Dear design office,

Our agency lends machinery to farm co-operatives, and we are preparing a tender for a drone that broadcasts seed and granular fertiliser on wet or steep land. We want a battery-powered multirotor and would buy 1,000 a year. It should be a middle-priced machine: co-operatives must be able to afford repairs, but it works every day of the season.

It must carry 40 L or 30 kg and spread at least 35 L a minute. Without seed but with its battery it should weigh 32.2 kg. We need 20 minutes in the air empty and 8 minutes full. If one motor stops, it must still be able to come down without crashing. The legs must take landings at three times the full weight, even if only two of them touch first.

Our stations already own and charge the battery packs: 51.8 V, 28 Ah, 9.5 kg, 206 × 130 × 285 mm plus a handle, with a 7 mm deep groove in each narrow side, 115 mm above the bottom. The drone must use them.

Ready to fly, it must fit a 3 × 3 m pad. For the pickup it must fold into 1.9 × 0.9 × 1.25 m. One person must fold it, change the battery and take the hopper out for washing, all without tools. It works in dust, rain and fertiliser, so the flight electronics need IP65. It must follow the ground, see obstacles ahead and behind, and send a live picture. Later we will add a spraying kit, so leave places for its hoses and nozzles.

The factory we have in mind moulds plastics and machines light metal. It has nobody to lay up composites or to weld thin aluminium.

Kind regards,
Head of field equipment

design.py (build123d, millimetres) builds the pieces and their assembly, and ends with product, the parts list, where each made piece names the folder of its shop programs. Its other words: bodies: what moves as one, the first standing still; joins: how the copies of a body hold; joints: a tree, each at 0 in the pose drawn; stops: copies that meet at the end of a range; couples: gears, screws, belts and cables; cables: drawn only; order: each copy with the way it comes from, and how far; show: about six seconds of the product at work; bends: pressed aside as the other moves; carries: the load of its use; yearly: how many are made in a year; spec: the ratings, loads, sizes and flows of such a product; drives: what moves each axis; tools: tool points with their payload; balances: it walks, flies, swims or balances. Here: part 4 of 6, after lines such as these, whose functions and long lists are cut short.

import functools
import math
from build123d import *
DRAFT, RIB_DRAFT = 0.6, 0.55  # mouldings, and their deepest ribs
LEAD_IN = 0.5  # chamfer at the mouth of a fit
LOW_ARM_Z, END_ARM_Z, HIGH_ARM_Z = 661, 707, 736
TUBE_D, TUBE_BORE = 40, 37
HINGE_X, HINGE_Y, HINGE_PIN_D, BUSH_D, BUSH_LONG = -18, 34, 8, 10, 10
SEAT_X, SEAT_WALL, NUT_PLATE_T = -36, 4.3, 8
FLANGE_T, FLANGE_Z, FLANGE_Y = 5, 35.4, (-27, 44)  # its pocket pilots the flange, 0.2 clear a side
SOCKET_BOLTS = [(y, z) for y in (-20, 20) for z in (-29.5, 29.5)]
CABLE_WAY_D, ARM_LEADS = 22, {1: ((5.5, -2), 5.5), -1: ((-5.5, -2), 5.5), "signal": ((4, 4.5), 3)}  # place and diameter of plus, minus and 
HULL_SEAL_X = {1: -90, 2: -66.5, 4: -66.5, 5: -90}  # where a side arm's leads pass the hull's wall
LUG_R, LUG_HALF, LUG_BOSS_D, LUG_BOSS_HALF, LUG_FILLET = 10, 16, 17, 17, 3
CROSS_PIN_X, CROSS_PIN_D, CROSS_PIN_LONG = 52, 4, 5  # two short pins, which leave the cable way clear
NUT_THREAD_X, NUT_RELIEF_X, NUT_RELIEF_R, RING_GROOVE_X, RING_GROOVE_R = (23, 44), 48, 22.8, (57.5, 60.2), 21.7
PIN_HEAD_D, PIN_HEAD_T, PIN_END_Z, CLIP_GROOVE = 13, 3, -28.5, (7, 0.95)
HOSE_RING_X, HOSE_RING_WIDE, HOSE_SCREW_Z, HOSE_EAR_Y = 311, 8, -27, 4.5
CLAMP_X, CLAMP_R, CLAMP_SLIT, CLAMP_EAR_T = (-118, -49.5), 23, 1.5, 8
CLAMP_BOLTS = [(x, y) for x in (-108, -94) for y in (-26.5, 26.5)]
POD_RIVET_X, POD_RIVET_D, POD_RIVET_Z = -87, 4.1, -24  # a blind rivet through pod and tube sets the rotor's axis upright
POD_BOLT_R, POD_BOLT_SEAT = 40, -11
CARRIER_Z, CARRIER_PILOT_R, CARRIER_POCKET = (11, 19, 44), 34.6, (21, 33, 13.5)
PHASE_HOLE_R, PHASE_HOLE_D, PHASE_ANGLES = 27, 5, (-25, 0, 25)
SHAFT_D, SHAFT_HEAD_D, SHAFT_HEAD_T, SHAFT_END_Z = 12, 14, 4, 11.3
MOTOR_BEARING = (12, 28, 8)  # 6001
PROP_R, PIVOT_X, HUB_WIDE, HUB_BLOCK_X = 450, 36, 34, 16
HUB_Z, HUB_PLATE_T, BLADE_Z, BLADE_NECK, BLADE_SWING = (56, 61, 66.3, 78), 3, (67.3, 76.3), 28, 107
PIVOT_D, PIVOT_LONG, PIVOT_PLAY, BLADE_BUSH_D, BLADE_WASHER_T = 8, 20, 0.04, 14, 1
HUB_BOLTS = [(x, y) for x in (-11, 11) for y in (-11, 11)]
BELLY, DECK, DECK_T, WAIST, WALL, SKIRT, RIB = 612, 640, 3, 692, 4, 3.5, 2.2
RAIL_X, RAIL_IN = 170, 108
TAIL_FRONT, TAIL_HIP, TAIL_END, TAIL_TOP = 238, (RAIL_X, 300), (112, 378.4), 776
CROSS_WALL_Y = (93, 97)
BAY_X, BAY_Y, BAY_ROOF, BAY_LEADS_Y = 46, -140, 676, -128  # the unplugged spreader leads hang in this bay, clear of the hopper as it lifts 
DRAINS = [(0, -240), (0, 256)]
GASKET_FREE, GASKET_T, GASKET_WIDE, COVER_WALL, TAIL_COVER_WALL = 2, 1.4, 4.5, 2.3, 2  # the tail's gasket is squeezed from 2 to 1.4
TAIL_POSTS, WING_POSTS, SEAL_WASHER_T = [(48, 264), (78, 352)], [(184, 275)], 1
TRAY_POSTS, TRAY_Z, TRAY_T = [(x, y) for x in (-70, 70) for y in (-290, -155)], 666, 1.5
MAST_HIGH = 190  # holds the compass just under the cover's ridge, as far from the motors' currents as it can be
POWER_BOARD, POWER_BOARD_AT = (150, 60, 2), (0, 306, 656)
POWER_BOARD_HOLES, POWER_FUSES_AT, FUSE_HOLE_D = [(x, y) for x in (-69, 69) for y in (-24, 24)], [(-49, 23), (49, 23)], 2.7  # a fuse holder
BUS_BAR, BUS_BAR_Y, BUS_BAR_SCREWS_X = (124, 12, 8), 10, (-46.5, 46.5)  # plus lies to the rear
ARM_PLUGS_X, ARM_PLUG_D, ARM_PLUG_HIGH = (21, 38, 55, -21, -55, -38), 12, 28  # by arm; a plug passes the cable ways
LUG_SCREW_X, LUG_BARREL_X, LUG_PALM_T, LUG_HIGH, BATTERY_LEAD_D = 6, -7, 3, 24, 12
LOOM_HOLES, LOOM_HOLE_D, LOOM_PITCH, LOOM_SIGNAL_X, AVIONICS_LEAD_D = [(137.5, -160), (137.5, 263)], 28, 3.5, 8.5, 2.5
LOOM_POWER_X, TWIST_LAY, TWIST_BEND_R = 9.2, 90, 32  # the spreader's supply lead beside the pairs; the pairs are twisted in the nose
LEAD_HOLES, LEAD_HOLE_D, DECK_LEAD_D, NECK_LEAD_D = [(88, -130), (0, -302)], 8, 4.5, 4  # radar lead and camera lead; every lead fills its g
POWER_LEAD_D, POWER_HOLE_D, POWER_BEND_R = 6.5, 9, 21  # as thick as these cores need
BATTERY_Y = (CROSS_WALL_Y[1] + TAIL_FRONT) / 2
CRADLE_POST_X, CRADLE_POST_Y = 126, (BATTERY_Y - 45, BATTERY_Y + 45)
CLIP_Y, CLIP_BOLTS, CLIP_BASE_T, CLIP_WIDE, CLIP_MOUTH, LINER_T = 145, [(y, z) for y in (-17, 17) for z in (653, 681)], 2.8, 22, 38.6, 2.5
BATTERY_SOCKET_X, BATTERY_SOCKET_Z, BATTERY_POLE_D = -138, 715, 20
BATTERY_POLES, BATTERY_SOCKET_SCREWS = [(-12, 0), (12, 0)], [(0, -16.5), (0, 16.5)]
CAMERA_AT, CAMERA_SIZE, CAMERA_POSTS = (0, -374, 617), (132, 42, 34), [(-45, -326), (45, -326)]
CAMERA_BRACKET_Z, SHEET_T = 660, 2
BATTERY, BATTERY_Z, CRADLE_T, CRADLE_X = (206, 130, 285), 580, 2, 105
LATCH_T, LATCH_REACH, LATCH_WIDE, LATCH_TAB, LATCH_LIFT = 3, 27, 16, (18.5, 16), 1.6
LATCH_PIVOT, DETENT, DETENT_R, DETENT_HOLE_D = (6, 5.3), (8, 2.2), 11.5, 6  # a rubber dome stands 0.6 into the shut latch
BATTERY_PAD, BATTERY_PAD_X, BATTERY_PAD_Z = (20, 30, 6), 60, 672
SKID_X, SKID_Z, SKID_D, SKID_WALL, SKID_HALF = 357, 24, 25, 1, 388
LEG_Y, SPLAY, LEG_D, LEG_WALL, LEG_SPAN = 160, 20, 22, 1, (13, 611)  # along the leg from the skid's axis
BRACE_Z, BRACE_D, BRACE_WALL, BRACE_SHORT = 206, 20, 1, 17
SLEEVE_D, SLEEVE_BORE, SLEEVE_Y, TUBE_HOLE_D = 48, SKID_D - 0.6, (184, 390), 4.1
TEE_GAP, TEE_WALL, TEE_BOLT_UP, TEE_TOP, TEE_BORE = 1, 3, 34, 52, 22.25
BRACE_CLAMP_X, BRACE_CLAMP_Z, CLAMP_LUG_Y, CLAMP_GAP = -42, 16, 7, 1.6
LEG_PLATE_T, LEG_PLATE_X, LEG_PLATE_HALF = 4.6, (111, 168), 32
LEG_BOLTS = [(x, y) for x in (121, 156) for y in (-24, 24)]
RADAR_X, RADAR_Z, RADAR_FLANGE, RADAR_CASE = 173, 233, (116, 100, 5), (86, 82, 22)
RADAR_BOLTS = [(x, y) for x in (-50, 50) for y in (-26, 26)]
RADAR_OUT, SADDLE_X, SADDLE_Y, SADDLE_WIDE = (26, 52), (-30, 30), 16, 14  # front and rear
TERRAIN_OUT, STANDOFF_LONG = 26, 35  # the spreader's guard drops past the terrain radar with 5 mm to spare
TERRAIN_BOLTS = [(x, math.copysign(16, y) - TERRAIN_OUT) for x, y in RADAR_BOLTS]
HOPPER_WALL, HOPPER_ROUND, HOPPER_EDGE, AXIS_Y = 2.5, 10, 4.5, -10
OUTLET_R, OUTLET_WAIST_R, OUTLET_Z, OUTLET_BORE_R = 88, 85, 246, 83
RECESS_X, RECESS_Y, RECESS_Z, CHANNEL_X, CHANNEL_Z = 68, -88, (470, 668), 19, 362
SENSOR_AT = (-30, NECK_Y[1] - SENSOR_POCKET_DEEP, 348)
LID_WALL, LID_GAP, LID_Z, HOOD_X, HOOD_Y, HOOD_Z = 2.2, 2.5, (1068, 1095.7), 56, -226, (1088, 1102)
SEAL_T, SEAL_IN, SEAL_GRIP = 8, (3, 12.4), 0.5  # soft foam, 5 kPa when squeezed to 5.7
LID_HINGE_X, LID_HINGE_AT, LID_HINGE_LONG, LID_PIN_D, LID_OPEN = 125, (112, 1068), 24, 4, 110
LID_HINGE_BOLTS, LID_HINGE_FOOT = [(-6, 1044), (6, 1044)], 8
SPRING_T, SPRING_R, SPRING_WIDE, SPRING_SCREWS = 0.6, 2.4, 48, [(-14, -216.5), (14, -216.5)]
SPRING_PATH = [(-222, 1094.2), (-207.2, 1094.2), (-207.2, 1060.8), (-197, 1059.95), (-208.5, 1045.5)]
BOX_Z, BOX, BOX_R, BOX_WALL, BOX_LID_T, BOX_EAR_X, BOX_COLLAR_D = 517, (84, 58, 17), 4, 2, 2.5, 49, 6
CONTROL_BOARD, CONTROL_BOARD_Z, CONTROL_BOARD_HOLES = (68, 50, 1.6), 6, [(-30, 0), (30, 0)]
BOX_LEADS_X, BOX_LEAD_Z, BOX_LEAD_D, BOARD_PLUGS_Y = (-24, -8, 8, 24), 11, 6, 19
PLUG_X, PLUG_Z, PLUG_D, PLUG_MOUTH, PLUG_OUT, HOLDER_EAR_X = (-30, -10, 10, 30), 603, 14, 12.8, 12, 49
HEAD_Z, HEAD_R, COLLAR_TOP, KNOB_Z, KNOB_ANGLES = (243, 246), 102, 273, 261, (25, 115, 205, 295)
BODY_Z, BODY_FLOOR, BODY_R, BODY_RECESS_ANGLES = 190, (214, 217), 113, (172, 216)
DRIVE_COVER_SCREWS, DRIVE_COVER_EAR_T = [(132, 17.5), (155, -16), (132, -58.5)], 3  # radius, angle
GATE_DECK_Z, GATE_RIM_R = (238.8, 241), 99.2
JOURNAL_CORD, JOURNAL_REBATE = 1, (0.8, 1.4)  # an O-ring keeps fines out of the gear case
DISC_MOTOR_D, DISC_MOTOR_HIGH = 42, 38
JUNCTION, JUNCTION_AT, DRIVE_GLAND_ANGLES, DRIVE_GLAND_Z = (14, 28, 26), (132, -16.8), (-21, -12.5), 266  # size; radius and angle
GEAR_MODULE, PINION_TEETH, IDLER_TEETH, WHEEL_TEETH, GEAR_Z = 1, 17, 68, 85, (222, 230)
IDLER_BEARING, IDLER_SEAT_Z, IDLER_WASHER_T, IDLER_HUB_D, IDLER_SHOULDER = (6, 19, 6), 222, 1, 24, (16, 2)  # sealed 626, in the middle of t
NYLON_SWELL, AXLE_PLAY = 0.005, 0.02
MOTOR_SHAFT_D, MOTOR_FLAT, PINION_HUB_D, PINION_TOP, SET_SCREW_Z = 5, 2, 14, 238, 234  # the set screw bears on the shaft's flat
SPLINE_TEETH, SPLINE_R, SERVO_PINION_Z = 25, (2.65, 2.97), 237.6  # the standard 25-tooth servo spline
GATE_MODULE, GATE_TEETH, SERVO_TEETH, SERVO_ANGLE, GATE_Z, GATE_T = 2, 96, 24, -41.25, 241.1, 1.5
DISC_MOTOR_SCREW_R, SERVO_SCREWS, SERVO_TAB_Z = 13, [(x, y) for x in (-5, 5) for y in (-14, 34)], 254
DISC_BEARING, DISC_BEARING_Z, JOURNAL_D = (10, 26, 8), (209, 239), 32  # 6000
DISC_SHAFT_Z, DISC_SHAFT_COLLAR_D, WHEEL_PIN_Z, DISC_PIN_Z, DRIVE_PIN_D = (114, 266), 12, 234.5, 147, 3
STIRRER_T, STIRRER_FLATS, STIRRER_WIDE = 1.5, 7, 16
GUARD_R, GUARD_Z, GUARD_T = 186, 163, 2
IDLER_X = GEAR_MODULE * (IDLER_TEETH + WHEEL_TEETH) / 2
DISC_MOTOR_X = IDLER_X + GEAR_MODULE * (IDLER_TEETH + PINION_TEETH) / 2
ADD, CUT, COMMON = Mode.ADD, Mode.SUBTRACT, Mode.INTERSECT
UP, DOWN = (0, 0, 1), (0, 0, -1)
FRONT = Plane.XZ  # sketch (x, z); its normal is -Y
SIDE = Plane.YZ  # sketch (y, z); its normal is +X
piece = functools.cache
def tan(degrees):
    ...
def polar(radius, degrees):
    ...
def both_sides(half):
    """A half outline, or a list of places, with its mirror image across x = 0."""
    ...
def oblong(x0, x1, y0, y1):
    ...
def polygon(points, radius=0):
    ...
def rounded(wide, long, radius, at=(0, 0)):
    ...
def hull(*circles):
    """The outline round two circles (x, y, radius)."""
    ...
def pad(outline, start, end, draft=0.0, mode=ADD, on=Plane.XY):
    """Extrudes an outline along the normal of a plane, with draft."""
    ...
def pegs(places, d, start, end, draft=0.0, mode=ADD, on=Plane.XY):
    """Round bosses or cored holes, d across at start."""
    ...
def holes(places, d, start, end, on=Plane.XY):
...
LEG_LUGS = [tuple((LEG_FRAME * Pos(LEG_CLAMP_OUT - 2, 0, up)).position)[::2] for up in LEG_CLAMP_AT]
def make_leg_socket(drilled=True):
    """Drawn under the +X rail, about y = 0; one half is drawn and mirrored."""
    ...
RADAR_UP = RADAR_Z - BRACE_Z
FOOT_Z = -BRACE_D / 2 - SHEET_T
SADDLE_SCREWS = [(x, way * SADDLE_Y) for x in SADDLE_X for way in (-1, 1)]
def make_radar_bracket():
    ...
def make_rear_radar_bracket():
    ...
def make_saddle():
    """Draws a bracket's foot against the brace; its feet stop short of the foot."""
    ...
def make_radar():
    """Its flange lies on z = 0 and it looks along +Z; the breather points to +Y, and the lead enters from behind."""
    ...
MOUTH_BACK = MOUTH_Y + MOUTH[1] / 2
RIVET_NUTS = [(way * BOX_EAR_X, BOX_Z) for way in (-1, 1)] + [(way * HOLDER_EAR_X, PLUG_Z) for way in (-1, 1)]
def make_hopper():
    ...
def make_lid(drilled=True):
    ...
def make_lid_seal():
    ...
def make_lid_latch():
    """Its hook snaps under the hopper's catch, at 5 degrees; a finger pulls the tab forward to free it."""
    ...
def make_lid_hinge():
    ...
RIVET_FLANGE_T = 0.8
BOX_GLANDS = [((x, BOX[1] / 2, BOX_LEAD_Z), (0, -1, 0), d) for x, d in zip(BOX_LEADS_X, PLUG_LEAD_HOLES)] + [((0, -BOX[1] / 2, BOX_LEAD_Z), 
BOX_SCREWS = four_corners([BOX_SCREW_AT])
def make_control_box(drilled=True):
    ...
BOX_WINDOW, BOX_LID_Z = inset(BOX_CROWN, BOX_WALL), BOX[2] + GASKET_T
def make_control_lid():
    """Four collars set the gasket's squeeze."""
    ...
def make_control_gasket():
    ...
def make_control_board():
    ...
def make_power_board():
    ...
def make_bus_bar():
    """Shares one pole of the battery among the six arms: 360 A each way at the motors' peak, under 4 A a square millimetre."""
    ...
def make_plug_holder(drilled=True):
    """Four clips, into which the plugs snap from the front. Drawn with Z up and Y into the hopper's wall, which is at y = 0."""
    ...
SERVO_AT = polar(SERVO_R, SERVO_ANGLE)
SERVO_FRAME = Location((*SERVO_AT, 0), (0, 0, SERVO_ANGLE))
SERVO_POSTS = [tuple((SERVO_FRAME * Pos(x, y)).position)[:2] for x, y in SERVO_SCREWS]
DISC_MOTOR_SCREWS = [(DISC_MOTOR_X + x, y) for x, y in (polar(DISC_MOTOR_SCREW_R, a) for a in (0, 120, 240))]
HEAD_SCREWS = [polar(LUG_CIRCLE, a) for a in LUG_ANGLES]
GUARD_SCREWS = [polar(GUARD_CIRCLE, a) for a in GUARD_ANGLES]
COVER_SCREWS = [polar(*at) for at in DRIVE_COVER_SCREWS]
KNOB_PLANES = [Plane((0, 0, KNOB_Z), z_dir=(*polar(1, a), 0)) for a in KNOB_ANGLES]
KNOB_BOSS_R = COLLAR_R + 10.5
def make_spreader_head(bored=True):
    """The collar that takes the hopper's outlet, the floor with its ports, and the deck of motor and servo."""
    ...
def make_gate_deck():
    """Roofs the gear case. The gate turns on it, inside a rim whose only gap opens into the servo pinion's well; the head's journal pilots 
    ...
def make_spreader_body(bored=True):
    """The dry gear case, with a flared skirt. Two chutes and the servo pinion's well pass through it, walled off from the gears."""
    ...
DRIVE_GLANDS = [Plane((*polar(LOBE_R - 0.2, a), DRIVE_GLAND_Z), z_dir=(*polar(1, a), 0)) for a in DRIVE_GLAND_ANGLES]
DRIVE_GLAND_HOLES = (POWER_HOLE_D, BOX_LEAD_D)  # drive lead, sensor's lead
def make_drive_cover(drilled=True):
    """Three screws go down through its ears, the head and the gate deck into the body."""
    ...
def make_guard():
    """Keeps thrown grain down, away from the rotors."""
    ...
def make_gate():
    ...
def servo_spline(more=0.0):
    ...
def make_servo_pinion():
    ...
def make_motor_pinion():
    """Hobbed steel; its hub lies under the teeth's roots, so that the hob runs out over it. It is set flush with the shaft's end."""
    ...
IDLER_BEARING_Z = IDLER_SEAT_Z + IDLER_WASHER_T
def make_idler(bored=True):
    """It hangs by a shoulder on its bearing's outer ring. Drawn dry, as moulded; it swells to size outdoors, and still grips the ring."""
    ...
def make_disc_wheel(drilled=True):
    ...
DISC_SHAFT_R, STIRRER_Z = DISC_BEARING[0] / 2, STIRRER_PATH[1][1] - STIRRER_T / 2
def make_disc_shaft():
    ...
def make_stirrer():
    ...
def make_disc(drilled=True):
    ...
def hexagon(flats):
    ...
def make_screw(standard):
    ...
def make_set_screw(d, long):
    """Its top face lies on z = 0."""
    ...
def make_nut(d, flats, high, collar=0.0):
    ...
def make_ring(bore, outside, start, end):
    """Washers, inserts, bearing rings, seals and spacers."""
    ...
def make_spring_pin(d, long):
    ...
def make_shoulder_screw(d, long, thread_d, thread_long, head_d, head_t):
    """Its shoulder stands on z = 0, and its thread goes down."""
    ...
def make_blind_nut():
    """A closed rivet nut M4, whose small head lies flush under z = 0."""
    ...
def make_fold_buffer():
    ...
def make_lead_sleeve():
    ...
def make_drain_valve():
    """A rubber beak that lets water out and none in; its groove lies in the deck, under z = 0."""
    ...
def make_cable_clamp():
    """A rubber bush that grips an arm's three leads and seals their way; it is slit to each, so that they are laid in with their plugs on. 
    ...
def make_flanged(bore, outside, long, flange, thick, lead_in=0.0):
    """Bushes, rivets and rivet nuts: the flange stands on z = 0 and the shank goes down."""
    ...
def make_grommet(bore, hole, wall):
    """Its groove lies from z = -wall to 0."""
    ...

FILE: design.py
@piece
def make_loom_grommet(side):
    """A barbed blind grommet, pierced and slit for each lead that runs under the left (1) or the right (-1) rail."""
    r, pair = LOOM_HOLE_D / 2, lambda y: [(-LOOM_PITCH, y), (LOOM_PITCH, y)]
    with BuildPart() as grommet:
        turn([(0, 1.2), (r + 2.3, 1.2), (r + 2.3, 0), (r + 0.4, 0), (r + 0.4, -DECK_T), (r + 0.9, -DECK_T), (r - 0.3, -5), (0, -5)])
        holes(pair(LOOM_PITCH), ARM_LEADS[1][1], -5, 2)
        holes(pair(-LOOM_PITCH), ARM_LEADS[1][1] if side > 0 else AVIONICS_LEAD_D, -5, 2)
        holes([(-LOOM_SIGNAL_X, 0)], ARM_LEADS["signal"][1], -5, 2)
        holes([(LOOM_POWER_X if side > 0 else LOOM_SIGNAL_X, 0)], POWER_LEAD_D if side > 0 else ARM_LEADS["signal"][1], -5, 2)
    return grommet.part


@piece
def make_e_clip():
    with BuildPart() as clip:
        ring(CLIP_GROOVE[0], 14, 0, 0.9)
        pad([(0, -2.9), (2.5, -2.9), (8, -4.6), (8, 4.6), (2.5, 2.9), (0, 2.9)], 0, 0.9, mode=CUT)
    return clip.part


@piece
def make_o_ring(bore, cord):
    with BuildPart() as o_ring:
        Torus((bore + cord) / 2, cord / 2)
    return o_ring.part


@piece
def make_standoff():
    with BuildPart() as standoff:
        pad(hexagon(7), 0, STANDOFF_LONG)
        holes([(0, 0)], 4, 0, STANDOFF_LONG)
    return standoff.part


@piece
def make_star_knob():
    """M5; its tip stands on z = 0."""
    with BuildPart() as knob:
        pegs([(0, 0)], 5, 0, 16)
        pegs([(0, 0)], 12, 16, 17)
        pegs([(0, 0)], 26, 17, 25, 5)
        holes([polar(14.5, 60 * k) for k in range(6)], 9, 17, 25)
        ring(7, 16, 22, 25, CUT)
    return knob.part


@piece
def make_module(wide, long, high):
    """An avionics case with a row of sockets along two opposite edges of its top."""
    with BuildPart() as case:
        pad(rounded(wide, long, 4), 0, high)
        chamfer(case.edges().group_by(Axis.Z)[-1], 1)
        for way in (-1, 1):
            pad(oblong(way * (wide / 2 - 7) - 3, way * (wide / 2 - 7) + 3, 4 - long / 2, long / 2 - 4), high - 0.5, high, mode=CUT)
    return case.part


@piece
def make_satellite_receiver():
    with BuildPart() as receiver:
        turn([(0, 0), (15, 0), (15, 3), (4, 6), *[(r, MAST_HIGH - down) for r, down in ((4, 20), (28, 16), (28, 6), (22, 1), (0, 0))]])
    return receiver.part


@piece
def make_antenna():
    with BuildPart() as antenna:
        turn([(0, 0), (7, 0), (7, 3), (4, 6), (4, 22), (3, 26), (2.5, 84), (0, 86)])
    return antenna.part


CAMERA_LAMPS = [(-46, 0), (46, 0)]


@piece
def make_camera():
    """Its face lies on z = 0 and it looks along +Z."""
    wide, high, deep = CAMERA_SIZE
    with BuildPart() as camera:
        pad(rounded(wide - 2, high, high / 2 - 0.5), -deep, 0)
        fillet(camera.edges().group_by(Axis.Z)[-1], 3)
        for way in (-1, 1):
            pegs([(0, -deep / 2 - 4)], 12, way * (wide / 2 - 4), way * wide / 2, on=SIDE)
            holes([(0, -deep / 2 - 4)], 3, way * (wide / 2 - 9), way * wide / 2, SIDE)  # M3
        pad(rounded(wide - 10, high - 8, high / 2 - 4.5), -1, 0, mode=CUT)
        pegs([(0, 0)], 25, -1, 11)
        holes(CAMERA_LAMPS, 24, -3, 0)
        holes([(0, 0)], 21, 9, 11)
    return camera.part


@piece
def make_lens(d, high):
    with BuildPart() as lens:
        turn([(0, 0), (d / 2, 0), (d / 2, high - 1), (d / 4, high), (0, high)])
    return lens.part


@piece
def make_battery():
    wide, deep, high = BATTERY
    with BuildPart() as battery:
        pad(rounded(wide, deep, 10), 0, high)
        chamfer(battery.edges().group_by(Axis.Z)[0] + battery.edges().group_by(Axis.Z)[-1], 3)
        groove = WAIST + CRADLE_T + LATCH_LIFT - BATTERY_Z
        for way in (-1, 1):
            pad(oblong(way * wide / 2 - 7, way * wide / 2 + 7, -30, 30), groove - 0.3, groove + LATCH_T + 4, mode=CUT)
            for x in range(-75, 76, 30):
                pad(oblong(x - 4, x + 4, way * deep / 2 - 2, way * deep / 2 + 2), 25, high - 30, mode=CUT)
        pad(polygon([(-62, high - 2), (-52, high + 36), (52, high + 36), (62, high - 2)]), -11, 11, on=FRONT)
        pad(polygon([(-48, high), (-42, high + 24), (42, high + 24), (48, high)]), -11, 11, mode=CUT, on=FRONT)
    return battery.part


@piece
def make_battery_pad():
    with BuildPart() as foam:
        pad(rounded(*BATTERY_PAD[:2], 2), 0, BATTERY_PAD[2])
    return foam.part


@piece
def make_latch_detent():
    d, high = DETENT
    r = (d * d / 4 + high * high) / 2 / high
    with BuildPart() as dome:
        with BuildSketch(FRONT):
            with BuildLine():
                Polyline((0, high), (0, 0), (d / 2, 0))
                RadiusArc((0, high), (d / 2, 0), r)
            make_face()
        revolve(axis=Axis.Z)
    return dome.part


@piece
def make_battery_socket():
    """Its flange stands on z = 0, outside the wall."""
    with BuildPart() as socket:
        pad(rounded(54, 43, 6), 0, 3)
        pegs(BATTERY_POLES, BATTERY_POLE_D - 0.4, -18, 0)
        holes(BATTERY_SOCKET_SCREWS, 4.5, 0, 3)
        holes(BATTERY_POLES, 16, -14, 3)
    return socket.part


@piece
def make_battery_plug():
    """Two 12 mm contacts in their sleeves."""
    with BuildPart() as plug:
        pegs(BATTERY_POLES, 16, -14, 3)
        pad(rounded(50, 24, 8), 3, 42, 2)
    return plug.part


@piece
def make_battery_lug():
    """A crimped lug with an upright barrel, drawn on its bus bar."""
    r = BATTERY_LEAD_D / 2
    with BuildPart() as lug:
        pad(hull((LUG_BARREL_X, 0, r + 0.5), (LUG_SCREW_X, 0, r + 0.5)), 0, LUG_PALM_T)
        ring(BATTERY_LEAD_D - 3, BATTERY_LEAD_D, LUG_PALM_T, LUG_HIGH, on=Plane((LUG_BARREL_X, 0, 0)))
        holes([(LUG_SCREW_X, 0)], 6.4, 0, LUG_PALM_T)
    return lug.part


@piece
def make_arm_plug():
    """A latching plug, mated with its contact pin, which is screwed into the bus bar; plus and minus are keyed differently."""
    r = ARM_PLUG_D / 2
    with BuildPart() as plug:
        turn([(0, 1 - BUS_BAR[2]), (2.5, 1 - BUS_BAR[2]), (2.5, 0), (4, 0), (4, 4), (r, 4), (r, ARM_PLUG_HIGH - 8), (r - 2, ARM_PLUG_HIGH), (0, ARM_PLUG_HIGH)])
        pad(hexagon(9), 0, 3)
    return plug.part


PLUG_ENDS, SUPPLY_PLUG_ENDS = (-39, 36), (-34, 31)


@piece
def make_cable_plug(lead_d, ends=PLUG_ENDS, keyed=False):
    """A sealed plug and socket, mated; its waist is at z = 0. A keyed one has a rib, toward the hopper, that enters no other socket."""
    r, boot, (low, high) = PLUG_D / 2, lead_d / 2 + 0.7, ends
    with BuildPart() as plug:
        turn([(0, low), (boot, low), (boot + 1, -28), (r - 0.8, -25), (r - 0.8, -10), (r + 1, -9), (r + 1, -6.2), (r, -6.2), (r, 6), (r + 1, 6), (r + 1, 14), (r - 0.8, 15), (r - 0.8, 26),
              (boot + 1, 29), (boot, high), (0, high)])
        if keyed:
            pad(oblong(-1.5, 1.5, 0, r + 0.8), 14, 24)
    return plug.part


@piece
def make_junction():
    """Both leads plug into its outer face, and the wires of motor and servo into its inner one."""
    deep, wide, high = JUNCTION
    with BuildPart() as junction:
        pad(rounded(deep, wide, 1), 0, high)
    return junction.part


@piece
def make_empty_sensor():
    with BuildPart() as sensor:
        pegs([(0, 0)], 12, -14, 0)  # M12 x 1
        pad(hexagon(17), 0, 4)
        pegs([(0, 0)], 10, 4, 16, 4)
    return sensor.part


@piece
def make_disc_motor():
    """Its face lies on z = 0; the shaft leaves downward."""
    with BuildPart() as motor:
        r = DISC_MOTOR_D / 2
        turn([(2.6, -2), (8, -2), (8, 0), (r, 0), (r, DISC_MOTOR_HIGH - 3), (r - 3, DISC_MOTOR_HIGH), (0, DISC_MOTOR_HIGH), (0, 20), (2.6, 20)])
        holes([(x - DISC_MOTOR_X, y) for x, y in DISC_MOTOR_SCREWS], 3, 0, 7)  # M3
    return motor.part


@piece
def make_disc_motor_shaft():
    with BuildPart() as shaft:
        pegs([(0, 0)], MOTOR_SHAFT_D - AXLE_PLAY, GEAR_Z[0] - HEAD_Z[1], 19.9)
        pad(oblong(MOTOR_FLAT, MOTOR_SHAFT_D, -MOTOR_SHAFT_D, MOTOR_SHAFT_D), GEAR_Z[0] - HEAD_Z[1], PINION_TOP - HEAD_Z[1], mode=CUT)
    return shaft.part


@piece
def make_servo():
    """Low-profile standard case, 40 x 20, output down."""
    low = HEAD_Z[1] + 0.5
    with BuildPart() as servo:
        pad(polygon(oblong(-10, 10, -10, 30), 2), low, low + 27)
        pad(oblong(-9, 9, -17.5, 37.5), SERVO_TAB_Z, SERVO_TAB_Z + 2.5)
        holes(SERVO_SCREWS, 3.4, SERVO_TAB_Z, SERVO_TAB_Z + 3)
        holes([(0, 0)], 6.1, low, low + 8)
    return servo.part


@piece
def make_servo_output():
    with BuildPart() as output:
        pad(servo_spline(), GATE_Z + 0.5, HEAD_Z[1])
        pegs([(0, 0)], 2 * SPLINE_R[1], HEAD_Z[1], HEAD_Z[1] + 8.4)
        holes([(0, 0)], 3, GATE_Z, GATE_Z + 9)  # M3
    return output.part


# ---- Where each copy stands ----

PLUS_X, MINUS_X, PLUS_Y, MINUS_Y = (1, 0, 0), (-1, 0, 0), (0, 1, 0), (0, -1, 0)
HOME = [Location()]
SIDES = [Rot(0, 0, 0), Rot(0, 0, 180)]
CORNERS = [side * Pos(0, y, 0) for side in SIDES for y in (-LEG_Y, LEG_Y)]
LEGS = [corner * LEG_FRAME for corner in CORNERS]
BRACE_TEES = [corner * Pos(BRACE_HALF, 0, BRACE_Z) for corner in CORNERS]
PIN_PLACES = [hinge * Pos(HINGE_X, HINGE_Y) * Rot(180 * (station[2] == 180), 0, 0) for hinge, station in zip(HINGES, STATIONS)]
HOSE_RINGS = [ARMS[k] * Pos(HOSE_RING_X) * SIDE.location for k in LOW_ARMS]
MOUNTS = [Pos(RADAR_X, -LEG_Y, BRACE_Z), Pos(RADAR_X, LEG_Y, BRACE_Z) * Rot(0, 0, 180)]
RADAR_FACES = [mount * Pos(0, -out, RADAR_UP) * FRONT.location for mount, out in zip(MOUNTS, RADAR_OUT)]
CAMERA = Plane(CAMERA_AT, x_dir=PLUS_X, z_dir=MINUS_Y).location
CONTROL_BOX = ON_RECESS.location * Pos(0, BOX_Z, RIVET_FLANGE_T)
BUS_BARS = [Pos(*POWER_BOARD_AT) * Pos(0, pole * BUS_BAR_Y, POWER_BOARD[2]) for pole in (1, -1)]
TRAY_TOP = TRAY_Z + TRAY_T
MODULES = {"Flight controller": ((0, -222), (72, 48, 20)), "Power module": ((0, -168), (56, 38, 16)), "Radio receiver": ((-62, -222), (30, 50, 14)), "Bus hub": ((62, -222), (30, 50, 14))}
MAST_AT, ANTENNAS_AT = (0, -264), [(-68, -268), (68, -268)]
INLINE_PLUGS = [(0, RECESS_Y - PLUG_OUT, 435), (*LEAD_HOLES[0], 576), (204, 20, 322)]
NECK_PLUGS = [Pos(x, RECESS_Y - PLUG_OUT, PLUG_Z) for x in PLUG_X]
PINION = SPREADER * Pos(DISC_MOTOR_X) * Rot(0, 0, 180)
COVER_POSTS = [(x, y, rim_z(y) - 2) for x, y in NOSE_SCREWS] + [(x, y, TAIL_TOP - 2) for x, y in both_sides(TAIL_POSTS)] + [(x, y, TAIL_TOP) for x, y in both_sides(WING_POSTS)]
BOARD_POSTS = [(*at, TRAY_Z) for at in TRAY_POSTS] + [(POWER_BOARD_AT[0] + x, POWER_BOARD_AT[1] + y, POWER_BOARD_AT[2]) for x, y in POWER_BOARD_HOLES]
CRADLE_POSTS = [(way * CRADLE_POST_X, y) for way in (-1, 1) for y in CRADLE_POST_Y]
LATCHES = [Pos(way * CRADLE_POST_X, BATTERY_Y, WAIST + CRADLE_T) * Rot(0, 0, 90 - 90 * way) for way in (1, -1)]
LID_HINGE_SEATS = [seat((way * LID_HINGE_X + x, MOUTH_BACK - HOPPER_WALL, z), MINUS_Y) for way in (-1, 1) for x, z in LID_HINGE_BOLTS]


def seats(frames, points, z, way=UP):
    return [frame * seat((*at, z), way) for frame in frames for at in points]


def facing_out(spots):
    return [seat(at, -Vector(way)) for at, way in spots]


def bolted(frames, points, half, nut):
    """Bolts along Y through points (x, z), with their heads to the front, or their nuts."""
    way = 1 if nut else -1
    return [seat((frame * Pos(x, 0, z)).position + Vector(0, way * half, 0), (0, way, 0)) for frame in frames for x, z in points]


def crossed(z, half, nut):
    way = -1 if nut else 1
    return [leg * seat((way * half, 0, z), (way, 0, 0)) for leg in LEGS]


def blades(first):
    return [ROTORS[k] * Rot(0, 0, turned) * Pos(PIVOT_X) for k in range(first, 6, 2) for turned in (0, 180)]


PLACES = {
    "Fuselage": HOME, "Nose cover": HOME, "Tail cover": HOME, "Nose gasket": [RIM.location], "Tail gasket": [Pos(0, 0, TAIL_TOP)],
    "Cover insert": [seat(at) for at in COVER_POSTS], "Cover seal": [seat(at) * Pos(0, 0, COVER_WALL) for at in COVER_POSTS],
    "Cover screw": [seat(at) * Pos(0, 0, COVER_WALL + SEAL_WASHER_T) for at in COVER_POSTS], "Drain valve": seats(HOME, DRAINS, DECK),
    "Board insert": [seat(at) for at in BOARD_POSTS],
    "Board screw": [seat(at) * Pos(0, 0, TRAY_T if k < 4 else POWER_BOARD[2]) for k, at in enumerate(BOARD_POSTS)],
    "Tray": [Pos(0, 0, TRAY_Z)], "Power board": [Pos(*POWER_BOARD_AT)],
    "Bus bar": BUS_BARS, "Bus bar screw": seats(BUS_BARS, [(x, 0) for x in BUS_BAR_SCREWS_X], -POWER_BOARD[2], DOWN), "Arm plug": seats(BUS_BARS, [(x, 0) for x in ARM_PLUGS_X], BUS_BAR[2]),
    "Battery lug": [bar * Pos(0, 0, BUS_BAR[2]) for bar in BUS_BARS], "Lug screw": seats(BUS_BARS, [(LUG_SCREW_X, 0)], BUS_BAR[2] + LUG_PALM_T),
    **{name: [Pos(*at, TRAY_TOP)] for name, (at, _) in MODULES.items()},
    "Satellite receiver": [Pos(*MAST_AT, TRAY_TOP)], "Antenna": seats(HOME, ANTENNAS_AT, TRAY_TOP),
    **{name: [Pos(way * LOOM_HOLES[0][0], LOOM_HOLES[0][1], DECK - DECK_T) * Rot(180, 0, 0), Pos(way * LOOM_HOLES[1][0], LOOM_HOLES[1][1], DECK)]
       for name, way in (("Left loom grommet", 1), ("Right loom grommet", -1))},
    "Deck grommet": seats(HOME, LEAD_HOLES, DECK),
    "Camera bracket": HOME, "Camera": [CAMERA], "Camera lens": [CAMERA * Pos(0, 0, 9)], "Lamp": seats([CAMERA], CAMERA_LAMPS, -3),
    "Camera screw": [seat((way * (CAMERA_EAR_X + SHEET_T / 2), *CAMERA_PIVOT), (way, 0, 0)) for way in (-1, 1)],
    "Camera insert": seats(HOME, CAMERA_POSTS, CAMERA_BRACKET_Z, DOWN), "Bracket screw": seats(HOME, CAMERA_POSTS, CAMERA_BRACKET_Z - SHEET_T, DOWN),
    "Cradle": [Pos(0, BATTERY_Y, 0)], "Cradle insert": seats(HOME, CRADLE_POSTS, WAIST) + [latch * Pos(0, 0, -CRADLE_T) for latch in LATCHES],
    "Cradle screw": seats(HOME, CRADLE_POSTS, WAIST + CRADLE_T), "Battery": [Pos(0, BATTERY_Y, BATTERY_Z)],
    "Latch spacer": LATCHES, "Latch screw": LATCHES, "Latch detent": [latch * Pos(-DETENT_R) for latch in LATCHES],
    "Battery latch": [latch * Pos(0, 0, LATCH_LIFT) for latch in LATCHES], "Latch washer": [latch * Pos(0, 0, LATCH_LIFT + LATCH_T) for latch in LATCHES],
    "Battery pad": [Plane((x, y - way * lean(WAIST - BATTERY_PAD_Z), BATTERY_PAD_Z), x_dir=PLUS_X, z_dir=(0, way, -tan(DRAFT))).location
                    for way, y in ((1, CROSS_WALL_Y[1]), (-1, TAIL_FRONT)) for x in (-BATTERY_PAD_X, BATTERY_PAD_X)],

    "Socket flange nut": facing_out(SOCKET_NUTS), "Buffer nut": facing_out(BUFFER_NUTS), "Fold buffer": facing_out(BUFFER_NUTS),
    "Battery socket": [BATTERY_SOCKET.location], "Battery plug": [BATTERY_SOCKET.location], "Socket flange screw": seats([BATTERY_SOCKET.location], BATTERY_SOCKET_SCREWS, 3),
    "High clip": [Pos(0, -CLIP_Y, 0) * side for side in SIDES], "Low clip": [Pos(0, CLIP_Y, 0) * side for side in SIDES],
    "Clip liner": [Pos(0, y, z) * side * Pos(FOLDED_X) for y, z in ((CLIP_Y, LOW_ARM_Z), (-CLIP_Y, HIGH_ARM_Z)) for side in SIDES],
    "Clip bolt": [seat((-way[0] * (RAIL_X + CLIP_BASE_T + 0.1), y, z), -Vector(way)) for (_, y, z), way in CLIP_NUTS], "Clip nut": facing_out(CLIP_NUTS),
    # Arms
    "Arm socket": HINGES, "Knuckle": HINGES, "Lead sleeve": HINGES,
    "Nut plate": [ARMS[k] * Pos(SEAT_X - (TAIL_SEAT_WALL if k == END_ARMS[1] else SEAT_WALL)) * Rot(0, DRAFT if k in END_ARMS else -DRAFT, 0) * Rot(STATIONS[k][2], 0, 0) * SIDE.location * Pos(0, 0, -NUT_PLATE_T) for k in range(6)],
    "Cable clamp": [hinge * SIDE.location * Pos(0, 0, SEAT_X) for hinge in HINGES] + [HINGES[k] * SIDE.location * Pos(0, 0, x) for k, x in HULL_SEAL_X.items()],
    "Socket screw": seats([hinge * SIDE.location for hinge in HINGES], SOCKET_BOLTS, SEAT_X + FLANGE_T),
    "Hinge bush": [hinge * seat((HINGE_X, HINGE_Y, way * LUG_BOSS_HALF), (0, 0, way)) for hinge in HINGES for way in (1, -1)],
    "Hinge pin": PIN_PLACES, "Pin clip": [pin * Pos(0, 0, PIN_GROOVE_Z[0]) * Rot(0, 0, 90 if station[2] == 180 else -90) for pin, station in zip(PIN_PLACES, STATIONS)],
    "Side tube": [ARMS[k] for k in SIDE_ARMS], "End tube": [HINGES[k] for k in END_ARMS],
    "Cross pin": [hinge * seat((CROSS_PIN_X, 0, way * (TUBE_D / 2 - CROSS_PIN_LONG)), (0, 0, way)) for hinge in HINGES for way in (1, -1)],
    "Lock nut": [arm * Rot(45 * (station[0][0] > 0) - 45 * (station[0][0] < 0), 0, 0) for arm, station in zip(ARMS, STATIONS)],
    "Drag ring": [arm * seat((sum(RING_GROOVE_X) / 2, 0, 0), PLUS_X) for arm in ARMS],
    "Hose ring": HOSE_RINGS, "Hose screw": [at * seat((HOSE_EAR_Y, HOSE_SCREW_Z, 0), PLUS_X) for at in HOSE_RINGS],
    "Hose nut": [at * seat((-HOSE_EAR_Y, HOSE_SCREW_Z, 0), MINUS_X) for at in HOSE_RINGS],
    # Propulsion
    **{name: MOTORS for name in ("Motor pod", "Clamp cap", "Speed controller", "Navigation light", "Stator carrier", "Stator", "Windings")},
    "Phase grommet": seats(MOTORS, [polar(PHASE_HOLE_R, a) for a in PHASE_ANGLES], CARRIER_POCKET[2]),
    "Clamp screw": seats(MOTORS, CLAMP_BOLTS, CLAMP_EAR_T - PARTING_Z), "Pod screw": seats(MOTORS, POD_BOLTS, POD_BOLT_SEAT, DOWN),
    "Pod rivet": seats(MOTORS, [(POD_RIVET_X, 0)], POD_RIVET_Z, DOWN),
    **{name: [motor * Pos(0, 0, z) for motor in MOTORS for z in (CARRIER_Z[0], CARRIER_Z[2] - BEARING_WIDE)] for name in ("Motor bearing outer", "Motor bearing inner")},
    **{name: ROTORS for name in ("Bell", "Magnet ring", "Motor shaft", "Bearing spacer", "Propeller hub")},
    "Shaft washer": seats(ROTORS, [(0, 0)], CARRIER_Z[0], DOWN), "Shaft screw": seats(ROTORS, [(0, 0)], CARRIER_Z[0] - 1.2, DOWN),
    "Hub plate": [rotor * Pos(0, 0, HUB_Z[3]) for rotor in ROTORS], "Hub screw": seats(ROTORS, HUB_BOLTS, HUB_Z[3] + HUB_PLATE_T),
    "Pivot bolt": seats(ROTORS, PIVOTS[::-1], HUB_Z[1] + PIVOT_LONG, DOWN), "Pivot washer": seats(ROTORS, PIVOTS[::-1], HUB_Z[1] + PIVOT_LONG),
    "Pivot nut": seats(ROTORS, PIVOTS[::-1], HUB_Z[1] + PIVOT_LONG + 1.6), "Blade bush": seats(ROTORS, PIVOTS[::-1], 0), "Blade spring": seats(ROTORS, PIVOTS[::-1], BLADE_Z[1] + BLADE_WASHER_T),
    "Blade washer": [rotor * Pos(*at, z) for rotor in ROTORS for z in (HUB_Z[2], BLADE_Z[1]) for at in PIVOTS[::-1]],
    "Anticlockwise blade": blades(0), "Clockwise blade": blades(1),
    # Landing gear
    "Leg socket": CORNERS, "Leg": LEGS, "Skid tee": LEGS, "Brace tee": BRACE_TEES, "Brace tee back": BRACE_TEES, "Brace": [Pos(0, y, BRACE_Z) for y in (-LEG_Y, LEG_Y)], "Skid": [side * LEG_FRAME for side in SIDES],
    "Skid sleeve": [side * LEG_FRAME * seat((0, way * SLEEVE_Y[0], 0), (0, way, 0)) for side in SIDES for way in (-1, 1)],
    "Skid plug": [side * LEG_FRAME * seat((0, way * SKID_HALF, 0), (0, way, 0)) for side in SIDES for way in (-1, 1)],
    "Leg insert": seats(CORNERS, LEG_BOLTS, BELLY, DOWN), "Leg screw": seats(CORNERS, LEG_BOLTS, BELLY - LEG_PLATE_T, DOWN),
    "Gear clamp bolt": bolted(CORNERS, LEG_LUGS, CLAMP_LUG_Y, False) + bolted(BRACE_TEES, BRACE_LUGS, CLAMP_LUG_Y, False),
    "Gear clamp nut": bolted(CORNERS, LEG_LUGS, CLAMP_LUG_Y, True) + bolted(BRACE_TEES, BRACE_LUGS, CLAMP_LUG_Y, True),
    "Leg bolt": bolted(BRACE_TEES, [(0, 0)], LEG_PAD, False) + crossed(TEE_BOLT_UP, LEG_PAD, False), "Leg nut": bolted(BRACE_TEES, [(0, 0)], LEG_PAD, True) + crossed(TEE_BOLT_UP, LEG_PAD, True),
    "Skid bolt": crossed(0, SKID_PAD, False), "Skid nut": crossed(0, SKID_PAD, True),
    # Radars
    "Radar bracket": MOUNTS[:1], "Rear radar bracket": MOUNTS[1:], "Saddle": [mount * Pos(x) for mount in MOUNTS for x in SADDLE_X], "Saddle screw": seats(MOUNTS, SADDLE_SCREWS, FOOT_Z, DOWN),
    "Radar": [*RADAR_FACES, MOUNTS[1] * Pos(0, -TERRAIN_OUT, FOOT_Z - STANDOFF_LONG) * Rot(180, 0, 0)],
    "Radar bolt": seats(RADAR_FACES, RADAR_BOLTS, RADAR_FLANGE[2]), "Radar nut": seats(RADAR_FACES, RADAR_BOLTS, -SHEET_T, DOWN),
    "Standoff": seats(MOUNTS[1:], TERRAIN_BOLTS, FOOT_Z, DOWN),
    "Standoff screw": seats(MOUNTS[1:], TERRAIN_BOLTS, FOOT_Z + SHEET_T) + seats(MOUNTS[1:], TERRAIN_BOLTS, FOOT_Z - STANDOFF_LONG - RADAR_FLANGE[2], DOWN),
    # Hopper
    "Hopper": HOME, "Lid": HOME, "Lid latch": HOME, "Lid seal": [Pos(0, 0, LID_Z[1] - SEAL_T)], "Lid latch screw": seats(HOME, SPRING_SCREWS, SPRING_PATH[0][1] - SPRING_T / 2, DOWN),
    "Lid hinge": [Pos(way * LID_HINGE_X, *LID_HINGE_AT) for way in (-1, 1)],
    "Lid pin": [seat((way * (LID_HINGE_X - 16), *LID_HINGE_AT), (way, 0, 0)) for way in (-1, 1)],
    "Lid hinge washer": LID_HINGE_SEATS, "Lid hinge screw": [at * Pos(0, 0, 0.8) for at in LID_HINGE_SEATS],
    "Rivet nut": seats([ON_RECESS.location], RIVET_NUTS, 0), "Box screw": seats([ON_RECESS.location], RIVET_NUTS, RIVET_FLANGE_T + 3),
    "Control box": [CONTROL_BOX], "Control lid": [CONTROL_BOX], "Control gasket": [CONTROL_BOX * Pos(0, 0, BOX[2])], "Control board": [CONTROL_BOX * Pos(0, 0, CONTROL_BOARD_Z)],
    "Control board screw": seats([CONTROL_BOX], CONTROL_BOARD_HOLES, CONTROL_BOARD_Z + CONTROL_BOARD[2]), "Control lid screw": seats([CONTROL_BOX], BOX_SCREWS, BOX_LID_Z + BOX_LID_T),
    **{name: [CONTROL_BOX * seat(at, -Vector(way)) for at, way, d in BOX_GLANDS if d == size] + [SPREADER * gland.location]
       for name, gland, size in zip(("Power grommet", "Lead grommet"), DRIVE_GLANDS, DRIVE_GLAND_HOLES)},
    "Supply grommet": seats(HOME, BAY_LEADS[:1], BAY_ROOF + DECK_T), "Wall grommet": seats(HOME, BAY_LEADS[1:], BAY_ROOF + DECK_T),
    "Junction": [SPREADER * Rot(0, 0, JUNCTION_AT[1]) * Pos(JUNCTION_AT[0], 0, HEAD_Z[1])],
    "Plug holder": [Pos(0, RECESS_Y - RIVET_FLANGE_T, PLUG_Z)], "Supply plug": NECK_PLUGS[:1], "Spreader plug": NECK_PLUGS[1:], "Inline plug": [Pos(*at) for at in INLINE_PLUGS],
    "Empty sensor": [seat(SENSOR_AT, PLUS_Y)], "Sensor nut": [seat(Vector(SENSOR_AT) - Vector(0, HOPPER_WALL, 0), MINUS_Y)],
    # Spreader
    **{name: [SPREADER] for name in ("Spreader head", "Gate deck", "Spreader body", "Drive cover", "Guard", "Disc shaft", "Disc wheel", "Disc", "Stirrer")},
    "Gate": [SPREADER * Pos(0, 0, GATE_Z)], "Idler": [SPREADER * Pos(IDLER_X) * Rot(0, 0, 180 / IDLER_TEETH)],
    **{name: [SPREADER * Pos(IDLER_X, 0, IDLER_SEAT_Z)] for name in ("Idler washer", "Idler insert")},
    **{name: [SPREADER * Pos(IDLER_X, 0, IDLER_BEARING_Z)] for name in ("Idler axle", "Idler bearing outer", "Idler bearing inner")},
    "Journal seal": [SPREADER * Pos(0, 0, GATE_DECK_Z[1] - JOURNAL_REBATE[1] + JOURNAL_CORD / 2)],
    "Motor pinion": [PINION], "Pinion set screw": [PINION * seat((PINION_HUB_D / 2, 0, SET_SCREW_Z), PLUS_X)], "Disc motor": [SPREADER * Pos(DISC_MOTOR_X, 0, HEAD_Z[1])],
    "Disc motor shaft": [SPREADER * Pos(DISC_MOTOR_X, 0, HEAD_Z[1]) * Rot(0, 0, 180)], "Disc motor screw": seats([SPREADER], DISC_MOTOR_SCREWS, HEAD_Z[0], DOWN),
    "Servo": [SPREADER * SERVO_FRAME], **{name: [SPREADER * SERVO_FRAME * Rot(0, 0, 180 / SERVO_TEETH)] for name in ("Servo output", "Servo pinion")},
    "Servo screw": seats([SPREADER], SERVO_POSTS, SERVO_TAB_Z + 2.5), "Pinion screw": seats([SPREADER], [SERVO_AT], SERVO_PINION_Z, DOWN),
    **{name: [SPREADER * Pos(0, 0, z) for z in DISC_BEARING_Z] for name in ("Disc bearing outer", "Disc bearing inner")},
    "Lip seal": [SPREADER * Pos(0, 0, DISC_BEARING_Z[1] + DISC_BEARING[2] + 1)], "Drive pin": [SPREADER * seat((-9, 0, z), PLUS_X) for z in (WHEEL_PIN_Z, DISC_PIN_Z)],
    "Stirrer washer": [SPREADER * Pos(0, 0, STIRRER_Z + STIRRER_T)], "Stirrer screw": [SPREADER * Pos(0, 0, STIRRER_Z + STIRRER_T + 0.8)],
    "Head screw": seats([SPREADER], HEAD_SCREWS, HEAD_Z[1]), "Guard screw": seats([SPREADER], GUARD_SCREWS, BODY_Z - GUARD_T, DOWN), "Drive cover screw": seats([SPREADER], COVER_SCREWS, HEAD_Z[1] + DRIVE_COVER_EAR_T),
    "Knob insert": [SPREADER * plane.offset(KNOB_BOSS_R).location for plane in KNOB_PLANES], "Star knob": [SPREADER * plane.offset(OUTLET_WAIST_R).location for plane in KNOB_PLANES],
}


def copies(name, shape):
    return [place * shape for place in PLACES[name]]


SCREWS = {
    "Cover screw": "ISO7380 M4x10",
    "Board screw": "ISO7380 M3x6",
    "Bus bar screw": "ISO7380 M3x8",
    "Lug screw": "ISO4762 M6x10",
    "Camera screw": "ISO7380 M3x8",
    "Bracket screw": "ISO7380 M4x8",
    "Cradle screw": "ISO7380 M4x8",
    "Socket flange screw": "ISO7380 M4x12",
    "Clip bolt": "ISO7380 M4x12",
    "Socket screw": "ISO4762 M5x20",
    "Hose screw": "ISO4762 M3x14",
    "Clamp screw": "ISO4762 M4x16",
    "Pod screw": "ISO4762 M4x30",
    "Shaft screw": "ISO7380 M5x10",
    "Hub screw": "ISO4762 M4x35",
    "Leg screw": "ISO4762 M5x16",
    "Gear clamp bolt": "ISO4762 M4x20",
    "Leg bolt": "ISO7380 M4x35",
    "Skid bolt": "ISO7380 M4x40",
    "Saddle screw": "TAPPING 3.5x13",
    "Radar bolt": "ISO7380 M4x14",
    "Standoff screw": "ISO7380 M4x12",
    "Lid latch screw": "TAPPING 2.9x6.5",
    "Lid hinge screw": "ISO7380 M4x10",
    "Box screw": "ISO7380 M4x10",
    "Control board screw": "TAPPING 2.2x6.5",
    "Control lid screw": "TAPPING 2.9x13",
    "Disc motor screw": "ISO7380 M3x8",
    "Servo screw": "TAPPING 2.9x9.5",
    "Pinion screw": "ISO7380 M3x10",
    "Stirrer screw": "ISO7380 M4x10",
    "Head screw": "TAPPING 3.5x19",
    "Guard screw": "TAPPING 3.5x13",
    "Drive cover screw": "TAPPING 3.5x19",
}

if __name__ == "__main__":
    assembly = Compound(children=[
        *copies("Fuselage", make_fuselage()),  # Fuselage
        *copies("Nose cover", make_nose_cover()),  # Nose cover
        *copies("Tail cover", make_tail_cover()),  # Tail cover
        *copies("Nose gasket", make_nose_gasket()),  # Nose gasket
        *copies("Tail gasket", make_tail_gasket()),  # Tail gasket
        *copies("Tray", make_tray()),  # Tray
        *copies("Power board", make_power_board()),  # Power board
        *copies("Bus bar", make_bus_bar()),  # Bus bar
        *copies("Camera bracket", make_camera_bracket()),  # Camera bracket
        *copies("Cradle", make_cradle()),  # Cradle
        *copies("Battery latch", make_battery_latch()),  # Battery latch
        *copies("High clip", make_high_clip()),  # High clip
        *copies("Low clip", make_low_clip()),  # Low clip
        *copies("Clip liner", make_clip_liner()),  # Clip liner
        *copies("Arm socket", make_arm_socket()),  # Arm socket
        *copies("Nut plate", make_nut_plate()),  # Nut plate
        *copies("Knuckle", make_knuckle()),  # Knuckle
        *copies("Hinge pin", make_hinge_pin()),  # Hinge pin
        *copies("Lock nut", make_lock_nut()),  # Lock nut
        *copies("Hose ring", make_hose_ring()),  # Hose ring
        *copies("Motor pod", make_motor_pod()),  # Motor pod
        *copies("Clamp cap", make_clamp_cap()),  # Clamp cap
        *copies("Stator carrier", make_stator_carrier()),  # Stator carrier
        *copies("Bearing spacer", make_bearing_spacer()),  # Bearing spacer
        *copies("Bell", make_bell()),  # Bell
        *copies("Motor shaft", make_motor_shaft()),  # Motor shaft
        *copies("Propeller hub", make_propeller_hub()),  # Propeller hub
        *copies("Hub plate", make_hub_plate()),  # Hub plate
        *copies("Leg socket", make_leg_socket()),  # Leg socket
        *copies("Leg", make_leg()),  # Leg
        *copies("Skid tee", make_skid_tee()),  # Skid tee
        *copies("Brace tee", make_brace_tee()),  # Brace tee
        *copies("Brace tee back", make_brace_tee_back()),  # Brace tee back
        *copies("Brace", make_brace()),  # Brace
        *copies("Skid", make_skid()),  # Skid
        *copies("Skid sleeve", make_skid_sleeve()),  # Skid sleeve
        *copies("Skid plug", make_skid_plug()),  # Skid plug
        *copies("Radar bracket", make_radar_bracket()),  # Radar bracket
        *copies("Rear radar bracket", make_rear_radar_bracket()),  # Rear radar bracket
        *copies("Saddle", make_saddle()),  # Saddle
        *copies("Hopper", make_hopper()),  # Hopper
        *copies("Lid", make_lid()),  # Lid
        *copies("Lid latch", make_lid_latch()),  # Lid latch
        *copies("Lid seal", make_lid_seal()),  # Lid seal
        *copies("Lid hinge", make_lid_hinge()),  # Lid hinge
        *copies("Control box", make_control_box()),  # Control box
        *copies("Control lid", make_control_lid()),  # Control lid
        *copies("Control gasket", make_control_gasket()),  # Control gasket
        *copies("Control board", make_control_board()),  # Control board
        *copies("Plug holder", make_plug_holder()),  # Plug holder
        *copies("Spreader head", make_spreader_head()),  # Spreader head
        *copies("Gate deck", make_gate_deck()),  # Gate deck
        *copies("Spreader body", make_spreader_body()),  # Spreader body
        *copies("Drive cover", make_drive_cover()),  # Drive cover
        *copies("Guard", make_guard()),  # Guard
        *copies("Disc shaft", make_disc_shaft()),  # Disc shaft
        *copies("Disc wheel", make_disc_wheel()),  # Disc wheel
        *copies("Disc", make_disc()),  # Disc
        *copies("Stirrer", make_stirrer()),  # Stirrer
        *copies("Gate", make_gate()),  # Gate
        *copies("Idler", make_idler()),  # Idler
        *copies("Motor pinion", make_motor_pinion()),  # Motor pinion
        *copies("Servo pinion", make_servo_pinion()),  # Servo pinion
        *copies("Cover insert", make_ring(4, 5, -6, 0)),  # Cover insert
        *copies("Camera insert", make_ring(4, 5, -6, 0)),  # Camera insert
        *copies("Cradle insert", make_ring(4, 5, -6, 0)),  # Cradle insert
        *copies("Board insert", make_ring(3, 4, -5, 0)),  # Board insert
        *copies("Leg insert", make_ring(5, 6, -10, 0)),  # Leg insert
        *copies("Knob insert", make_ring(5, 6, -10, 0)),  # Knob insert
        *copies("Socket flange nut", make_blind_nut()),  # Socket flange nut
        *copies("Clip nut", make_blind_nut()),  # Clip nut
        *copies("Buffer nut", make_blind_nut()),  # Buffer nut
        *copies("Fold buffer", make_fold_buffer()),  # Fold buffer
        *copies("Pivot nut", make_nut(6, 10, 5.2, 1.8)),  # Pivot nut
        *copies("Gear clamp nut", make_nut(4, 7, 3.2, 1.8)),  # Gear clamp nut
        *copies("Leg nut", make_nut(4, 7, 3.2, 1.8)),  # Leg nut
        *copies("Skid nut", make_nut(4, 7, 3.2, 1.8)),  # Skid nut
        *copies("Radar nut", make_nut(4, 7, 3.2, 1.8)),  # Radar nut
        *copies("Hose nut", make_nut(3, 5.5, 2.4, 1.6)),  # Hose nut
        *copies("Sensor nut", make_nut(12, 18, 6)),  # Sensor nut
        *copies("Latch washer", make_ring(6.4, 12, 0, 0.5)),  # Latch washer
        *copies("Latch spacer", make_ring(6.4, 12, 0, LATCH_LIFT)),  # Latch spacer
        *copies("Latch detent", make_latch_detent()),  # Latch detent
        *copies("Cover seal", make_ring(4.1, 7.2, 0, SEAL_WASHER_T)),  # Cover seal
        *copies("Drain valve", make_drain_valve()),  # Drain valve
        *copies("Lid hinge washer", make_ring(4.3, 9, 0, 0.8)),  # Lid hinge washer
        *copies("Stirrer washer", make_ring(4.3, 9, 0, 0.8)),  # Stirrer washer
        *copies("Flight controller", make_module(*MODULES["Flight controller"][1])),  # Flight controller
        *copies("Power module", make_module(*MODULES["Power module"][1])),  # Power module
        *copies("Radio receiver", make_module(*MODULES["Radio receiver"][1])),  # Radio receiver
        *copies("Bus hub", make_module(*MODULES["Bus hub"][1])),  # Bus hub
        *copies("Satellite receiver", make_satellite_receiver()),  # Satellite receiver
        *copies("Antenna", make_antenna()),  # Antenna
        *copies("Left loom grommet", make_loom_grommet(1)),  # Left loom grommet
        *copies("Right loom grommet", make_loom_grommet(-1)),  # Right loom grommet
        *copies("Deck grommet", make_grommet(DECK_LEAD_D, LEAD_HOLE_D, DECK_T)),  # Deck grommet
        *copies("Wall grommet", make_grommet(NECK_LEAD_D, BOX_LEAD_D, DECK_T)),  # Wall grommet
        *copies("Supply grommet", make_grommet(POWER_LEAD_D, POWER_HOLE_D, DECK_T)),  # Supply grommet
        *copies("Phase grommet", make_grommet(3.6, PHASE_HOLE_D, CARRIER_POCKET[2] - CARRIER_Z[0])),  # Phase grommet
        *copies("Junction", make_junction()),  # Junction
        *copies("Lead grommet", make_grommet(NECK_LEAD_D, BOX_LEAD_D, BOX_WALL)),  # Lead grommet
        *copies("Power grommet", make_grommet(POWER_LEAD_D, POWER_HOLE_D, BOX_WALL)),  # Power grommet
        *copies("Camera", make_camera()),  # Camera
        *copies("Camera lens", make_lens(21, 4)),  # Camera lens
        *copies("Lamp", make_lens(23, 5)),  # Lamp
        *copies("Battery", make_battery()),  # Battery
        *copies("Battery pad", make_battery_pad()),  # Battery pad
        *copies("Battery socket", make_battery_socket()),  # Battery socket
        *copies("Battery plug", make_battery_plug()),  # Battery plug
        *copies("Battery lug", make_battery_lug()),  # Battery lug

        *copies("Arm plug", make_arm_plug()),  # Arm plug
        *copies("Hinge bush", make_flanged(HINGE_PIN_D + 0.02, BUSH_D, BUSH_LONG, 15, 1, LEAD_IN)),  # Hinge bush
        *copies("Lead sleeve", make_lead_sleeve()),  # Lead sleeve
        *copies("Pin clip", make_e_clip()),  # Pin clip
        *copies("Cross pin", make_spring_pin(CROSS_PIN_D, CROSS_PIN_LONG)),  # Cross pin
        *copies("Pod rivet", make_flanged(2.2, POD_RIVET_D, 9.3, 8, 1.3, 0.8)),  # Pod rivet
        *copies("Drag ring", make_o_ring(TUBE_D, 2)),  # Drag ring
        *copies("Journal seal", make_o_ring(JOURNAL_D, JOURNAL_CORD)),  # Journal seal
        *copies("Side tube", make_side_tube()),  # Side tube
        *copies("End tube", make_end_tube()),  # End tube
        *copies("Speed controller", make_speed_controller()),  # Speed controller
        *copies("Navigation light", make_navigation_light()),  # Navigation light
        *copies("Stator", make_stator()),  # Stator
        *copies("Windings", make_windings()),  # Windings
        *copies("Magnet ring", make_magnet_ring()),  # Magnet ring
        *copies("Motor bearing outer", make_ring(17.5, MOTOR_BEARING[1], 0, BEARING_WIDE)),  # Motor bearing outer
        *copies("Motor bearing inner", make_ring(SHAFT_D, 17.1, 0, BEARING_WIDE)),  # Motor bearing inner
        *copies("Shaft washer", make_ring(5.3, 15, 0, 1.2)),  # Shaft washer
        *copies("Blade washer", make_ring(PIVOT_D + 0.2, 28, 0, BLADE_WASHER_T)),  # Blade washer
        *copies("Blade spring", make_ring(8.4, 16, 0, 0.5)),  # Blade spring
        *copies("Blade bush", make_ring(PIVOT_D, BLADE_BUSH_D, *BLADE_Z)),  # Blade bush
        *copies("Pivot washer", make_ring(6.4, 12, 0, 1.6)),  # Pivot washer
        *copies("Anticlockwise blade", make_anticlockwise_blade()),  # Anticlockwise blade
        *copies("Clockwise blade", make_clockwise_blade()),  # Clockwise blade
        *copies("Radar", make_radar()),  # Radar
        *copies("Standoff", make_standoff()),  # Standoff
        *copies("Lid pin", make_spring_pin(LID_PIN_D, 32)),  # Lid pin
        *copies("Drive pin", make_spring_pin(DRIVE_PIN_D, 18)),  # Drive pin
        *copies("Idler axle", make_shoulder_screw(IDLER_BEARING[0] - AXLE_PLAY, IDLER_BEARING[2], 5, 9.5, 10, 4.5)),  # Idler axle
        *copies("Idler washer", make_ring(5.3, 10, 0, IDLER_WASHER_T)),  # Idler washer
        *copies("Idler bearing outer", make_ring(10.6, IDLER_BEARING[1], 0, IDLER_BEARING[2])),  # Idler bearing outer
        *copies("Idler bearing inner", make_ring(IDLER_BEARING[0], 10.2, 0, IDLER_BEARING[2])),  # Idler bearing inner
        *copies("Pinion set screw", make_set_screw(4, PINION_HUB_D / 2 - MOTOR_FLAT)),  # Pinion set screw
        *copies("Idler insert", make_ring(5, 6, -10, 0)),  # Idler insert
        *copies("Cable clamp", make_cable_clamp()),  # Cable clamp
        *copies("Rivet nut", make_flanged(4, 6, 10, 9, RIVET_FLANGE_T)),  # Rivet nut
        *copies("Supply plug", make_cable_plug(POWER_LEAD_D, SUPPLY_PLUG_ENDS, keyed=True)),  # Supply plug
        *copies("Spreader plug", make_cable_plug(NECK_LEAD_D)),  # Spreader plug
        *copies("Inline plug", make_cable_plug(POWER_LEAD_D)),  # Inline plug
        *copies("Empty sensor", make_empty_sensor()),  # Empty sensor
        *copies("Disc motor", make_disc_motor()),  # Disc motor
        *copies("Disc motor shaft", make_disc_motor_shaft()),  # Disc motor shaft
        *copies("Servo", make_servo()),  # Servo
        *copies("Servo output", make_servo_output()),  # Servo output
        *copies("Disc bearing outer", make_ring(15.5, DISC_BEARING[1], 0, DISC_BEARING[2])),  # Disc bearing outer
        *copies("Disc bearing inner", make_ring(DISC_BEARING[0], 15.1, 0, DISC_BEARING[2])),  # Disc bearing inner
        *copies("Lip seal", make_ring(DISC_BEARING[0], 19, 0, 5)),  # Lip seal
        *copies("Star knob", make_star_knob()),  # Star knob
        *copies("Cover screw", make_screw(SCREWS["Cover screw"])),  # Cover screw
        *copies("Board screw", make_screw(SCREWS["Board screw"])),  # Board screw
        *copies("Bus bar screw", make_screw(SCREWS["Bus bar screw"])),  # Bus bar screw
        *copies("Lug screw", make_screw(SCREWS["Lug screw"])),  # Lug screw
        *copies("Camera screw", make_screw(SCREWS["Camera screw"])),  # Camera screw
        *copies("Bracket screw", make_screw(SCREWS["Bracket screw"])),  # Bracket screw
        *copies("Cradle screw", make_screw(SCREWS["Cradle screw"])),  # Cradle screw
        *copies("Latch screw", make_shoulder_screw(*LATCH_PIVOT, 4, 7, 12, 3)),  # Latch screw
        *copies("Socket flange screw", make_screw(SCREWS["Socket flange screw"])),  # Socket flange screw
        *copies("Clip bolt", make_screw(SCREWS["Clip bolt"])),  # Clip bolt
        *copies("Socket screw", make_screw(SCREWS["Socket screw"])),  # Socket screw
        *copies("Hose screw", make_screw(SCREWS["Hose screw"])),  # Hose screw
        *copies("Clamp screw", make_screw(SCREWS["Clamp screw"])),  # Clamp screw
        *copies("Pod screw", make_screw(SCREWS["Pod screw"])),  # Pod screw
        *copies("Shaft screw", make_screw(SCREWS["Shaft screw"])),  # Shaft screw
        *copies("Hub screw", make_screw(SCREWS["Hub screw"])),  # Hub screw
        *copies("Pivot bolt", make_shoulder_screw(PIVOT_D - PIVOT_PLAY, PIVOT_LONG, 6, 11, 13, 5.5)),  # Pivot bolt
        *copies("Leg screw", make_screw(SCREWS["Leg screw"])),  # Leg screw
        *copies("Gear clamp bolt", make_screw(SCREWS["Gear clamp bolt"])),  # Gear clamp bolt
        *copies("Leg bolt", make_screw(SCREWS["Leg bolt"])),  # Leg bolt
        *copies("Skid bolt", make_screw(SCREWS["Skid bolt"])),  # Skid bolt
        *copies("Saddle screw", make_screw(SCREWS["Saddle screw"])),  # Saddle screw
        *copies("Radar bolt", make_screw(SCREWS["Radar bolt"])),  # Radar bolt
        *copies("Standoff screw", make_screw(SCREWS["Standoff screw"])),  # Standoff screw
        *copies("Lid latch screw", make_screw(SCREWS["Lid latch screw"])),  # Lid latch screw
        *copies("Lid hinge screw", make_screw(SCREWS["Lid hinge screw"])),  # Lid hinge screw
        *copies("Box screw", make_screw(SCREWS["Box screw"])),  # Box screw
        *copies("Control board screw", make_screw(SCREWS["Control board screw"])),  # Control board screw
        *copies("Control lid screw", make_screw(SCREWS["Control lid screw"])),  # Control lid screw
        *copies("Disc motor screw", make_screw(SCREWS["Disc motor screw"])),  # Disc motor screw
        *copies("Servo screw", make_screw(SCREWS["Servo screw"])),  # Servo screw
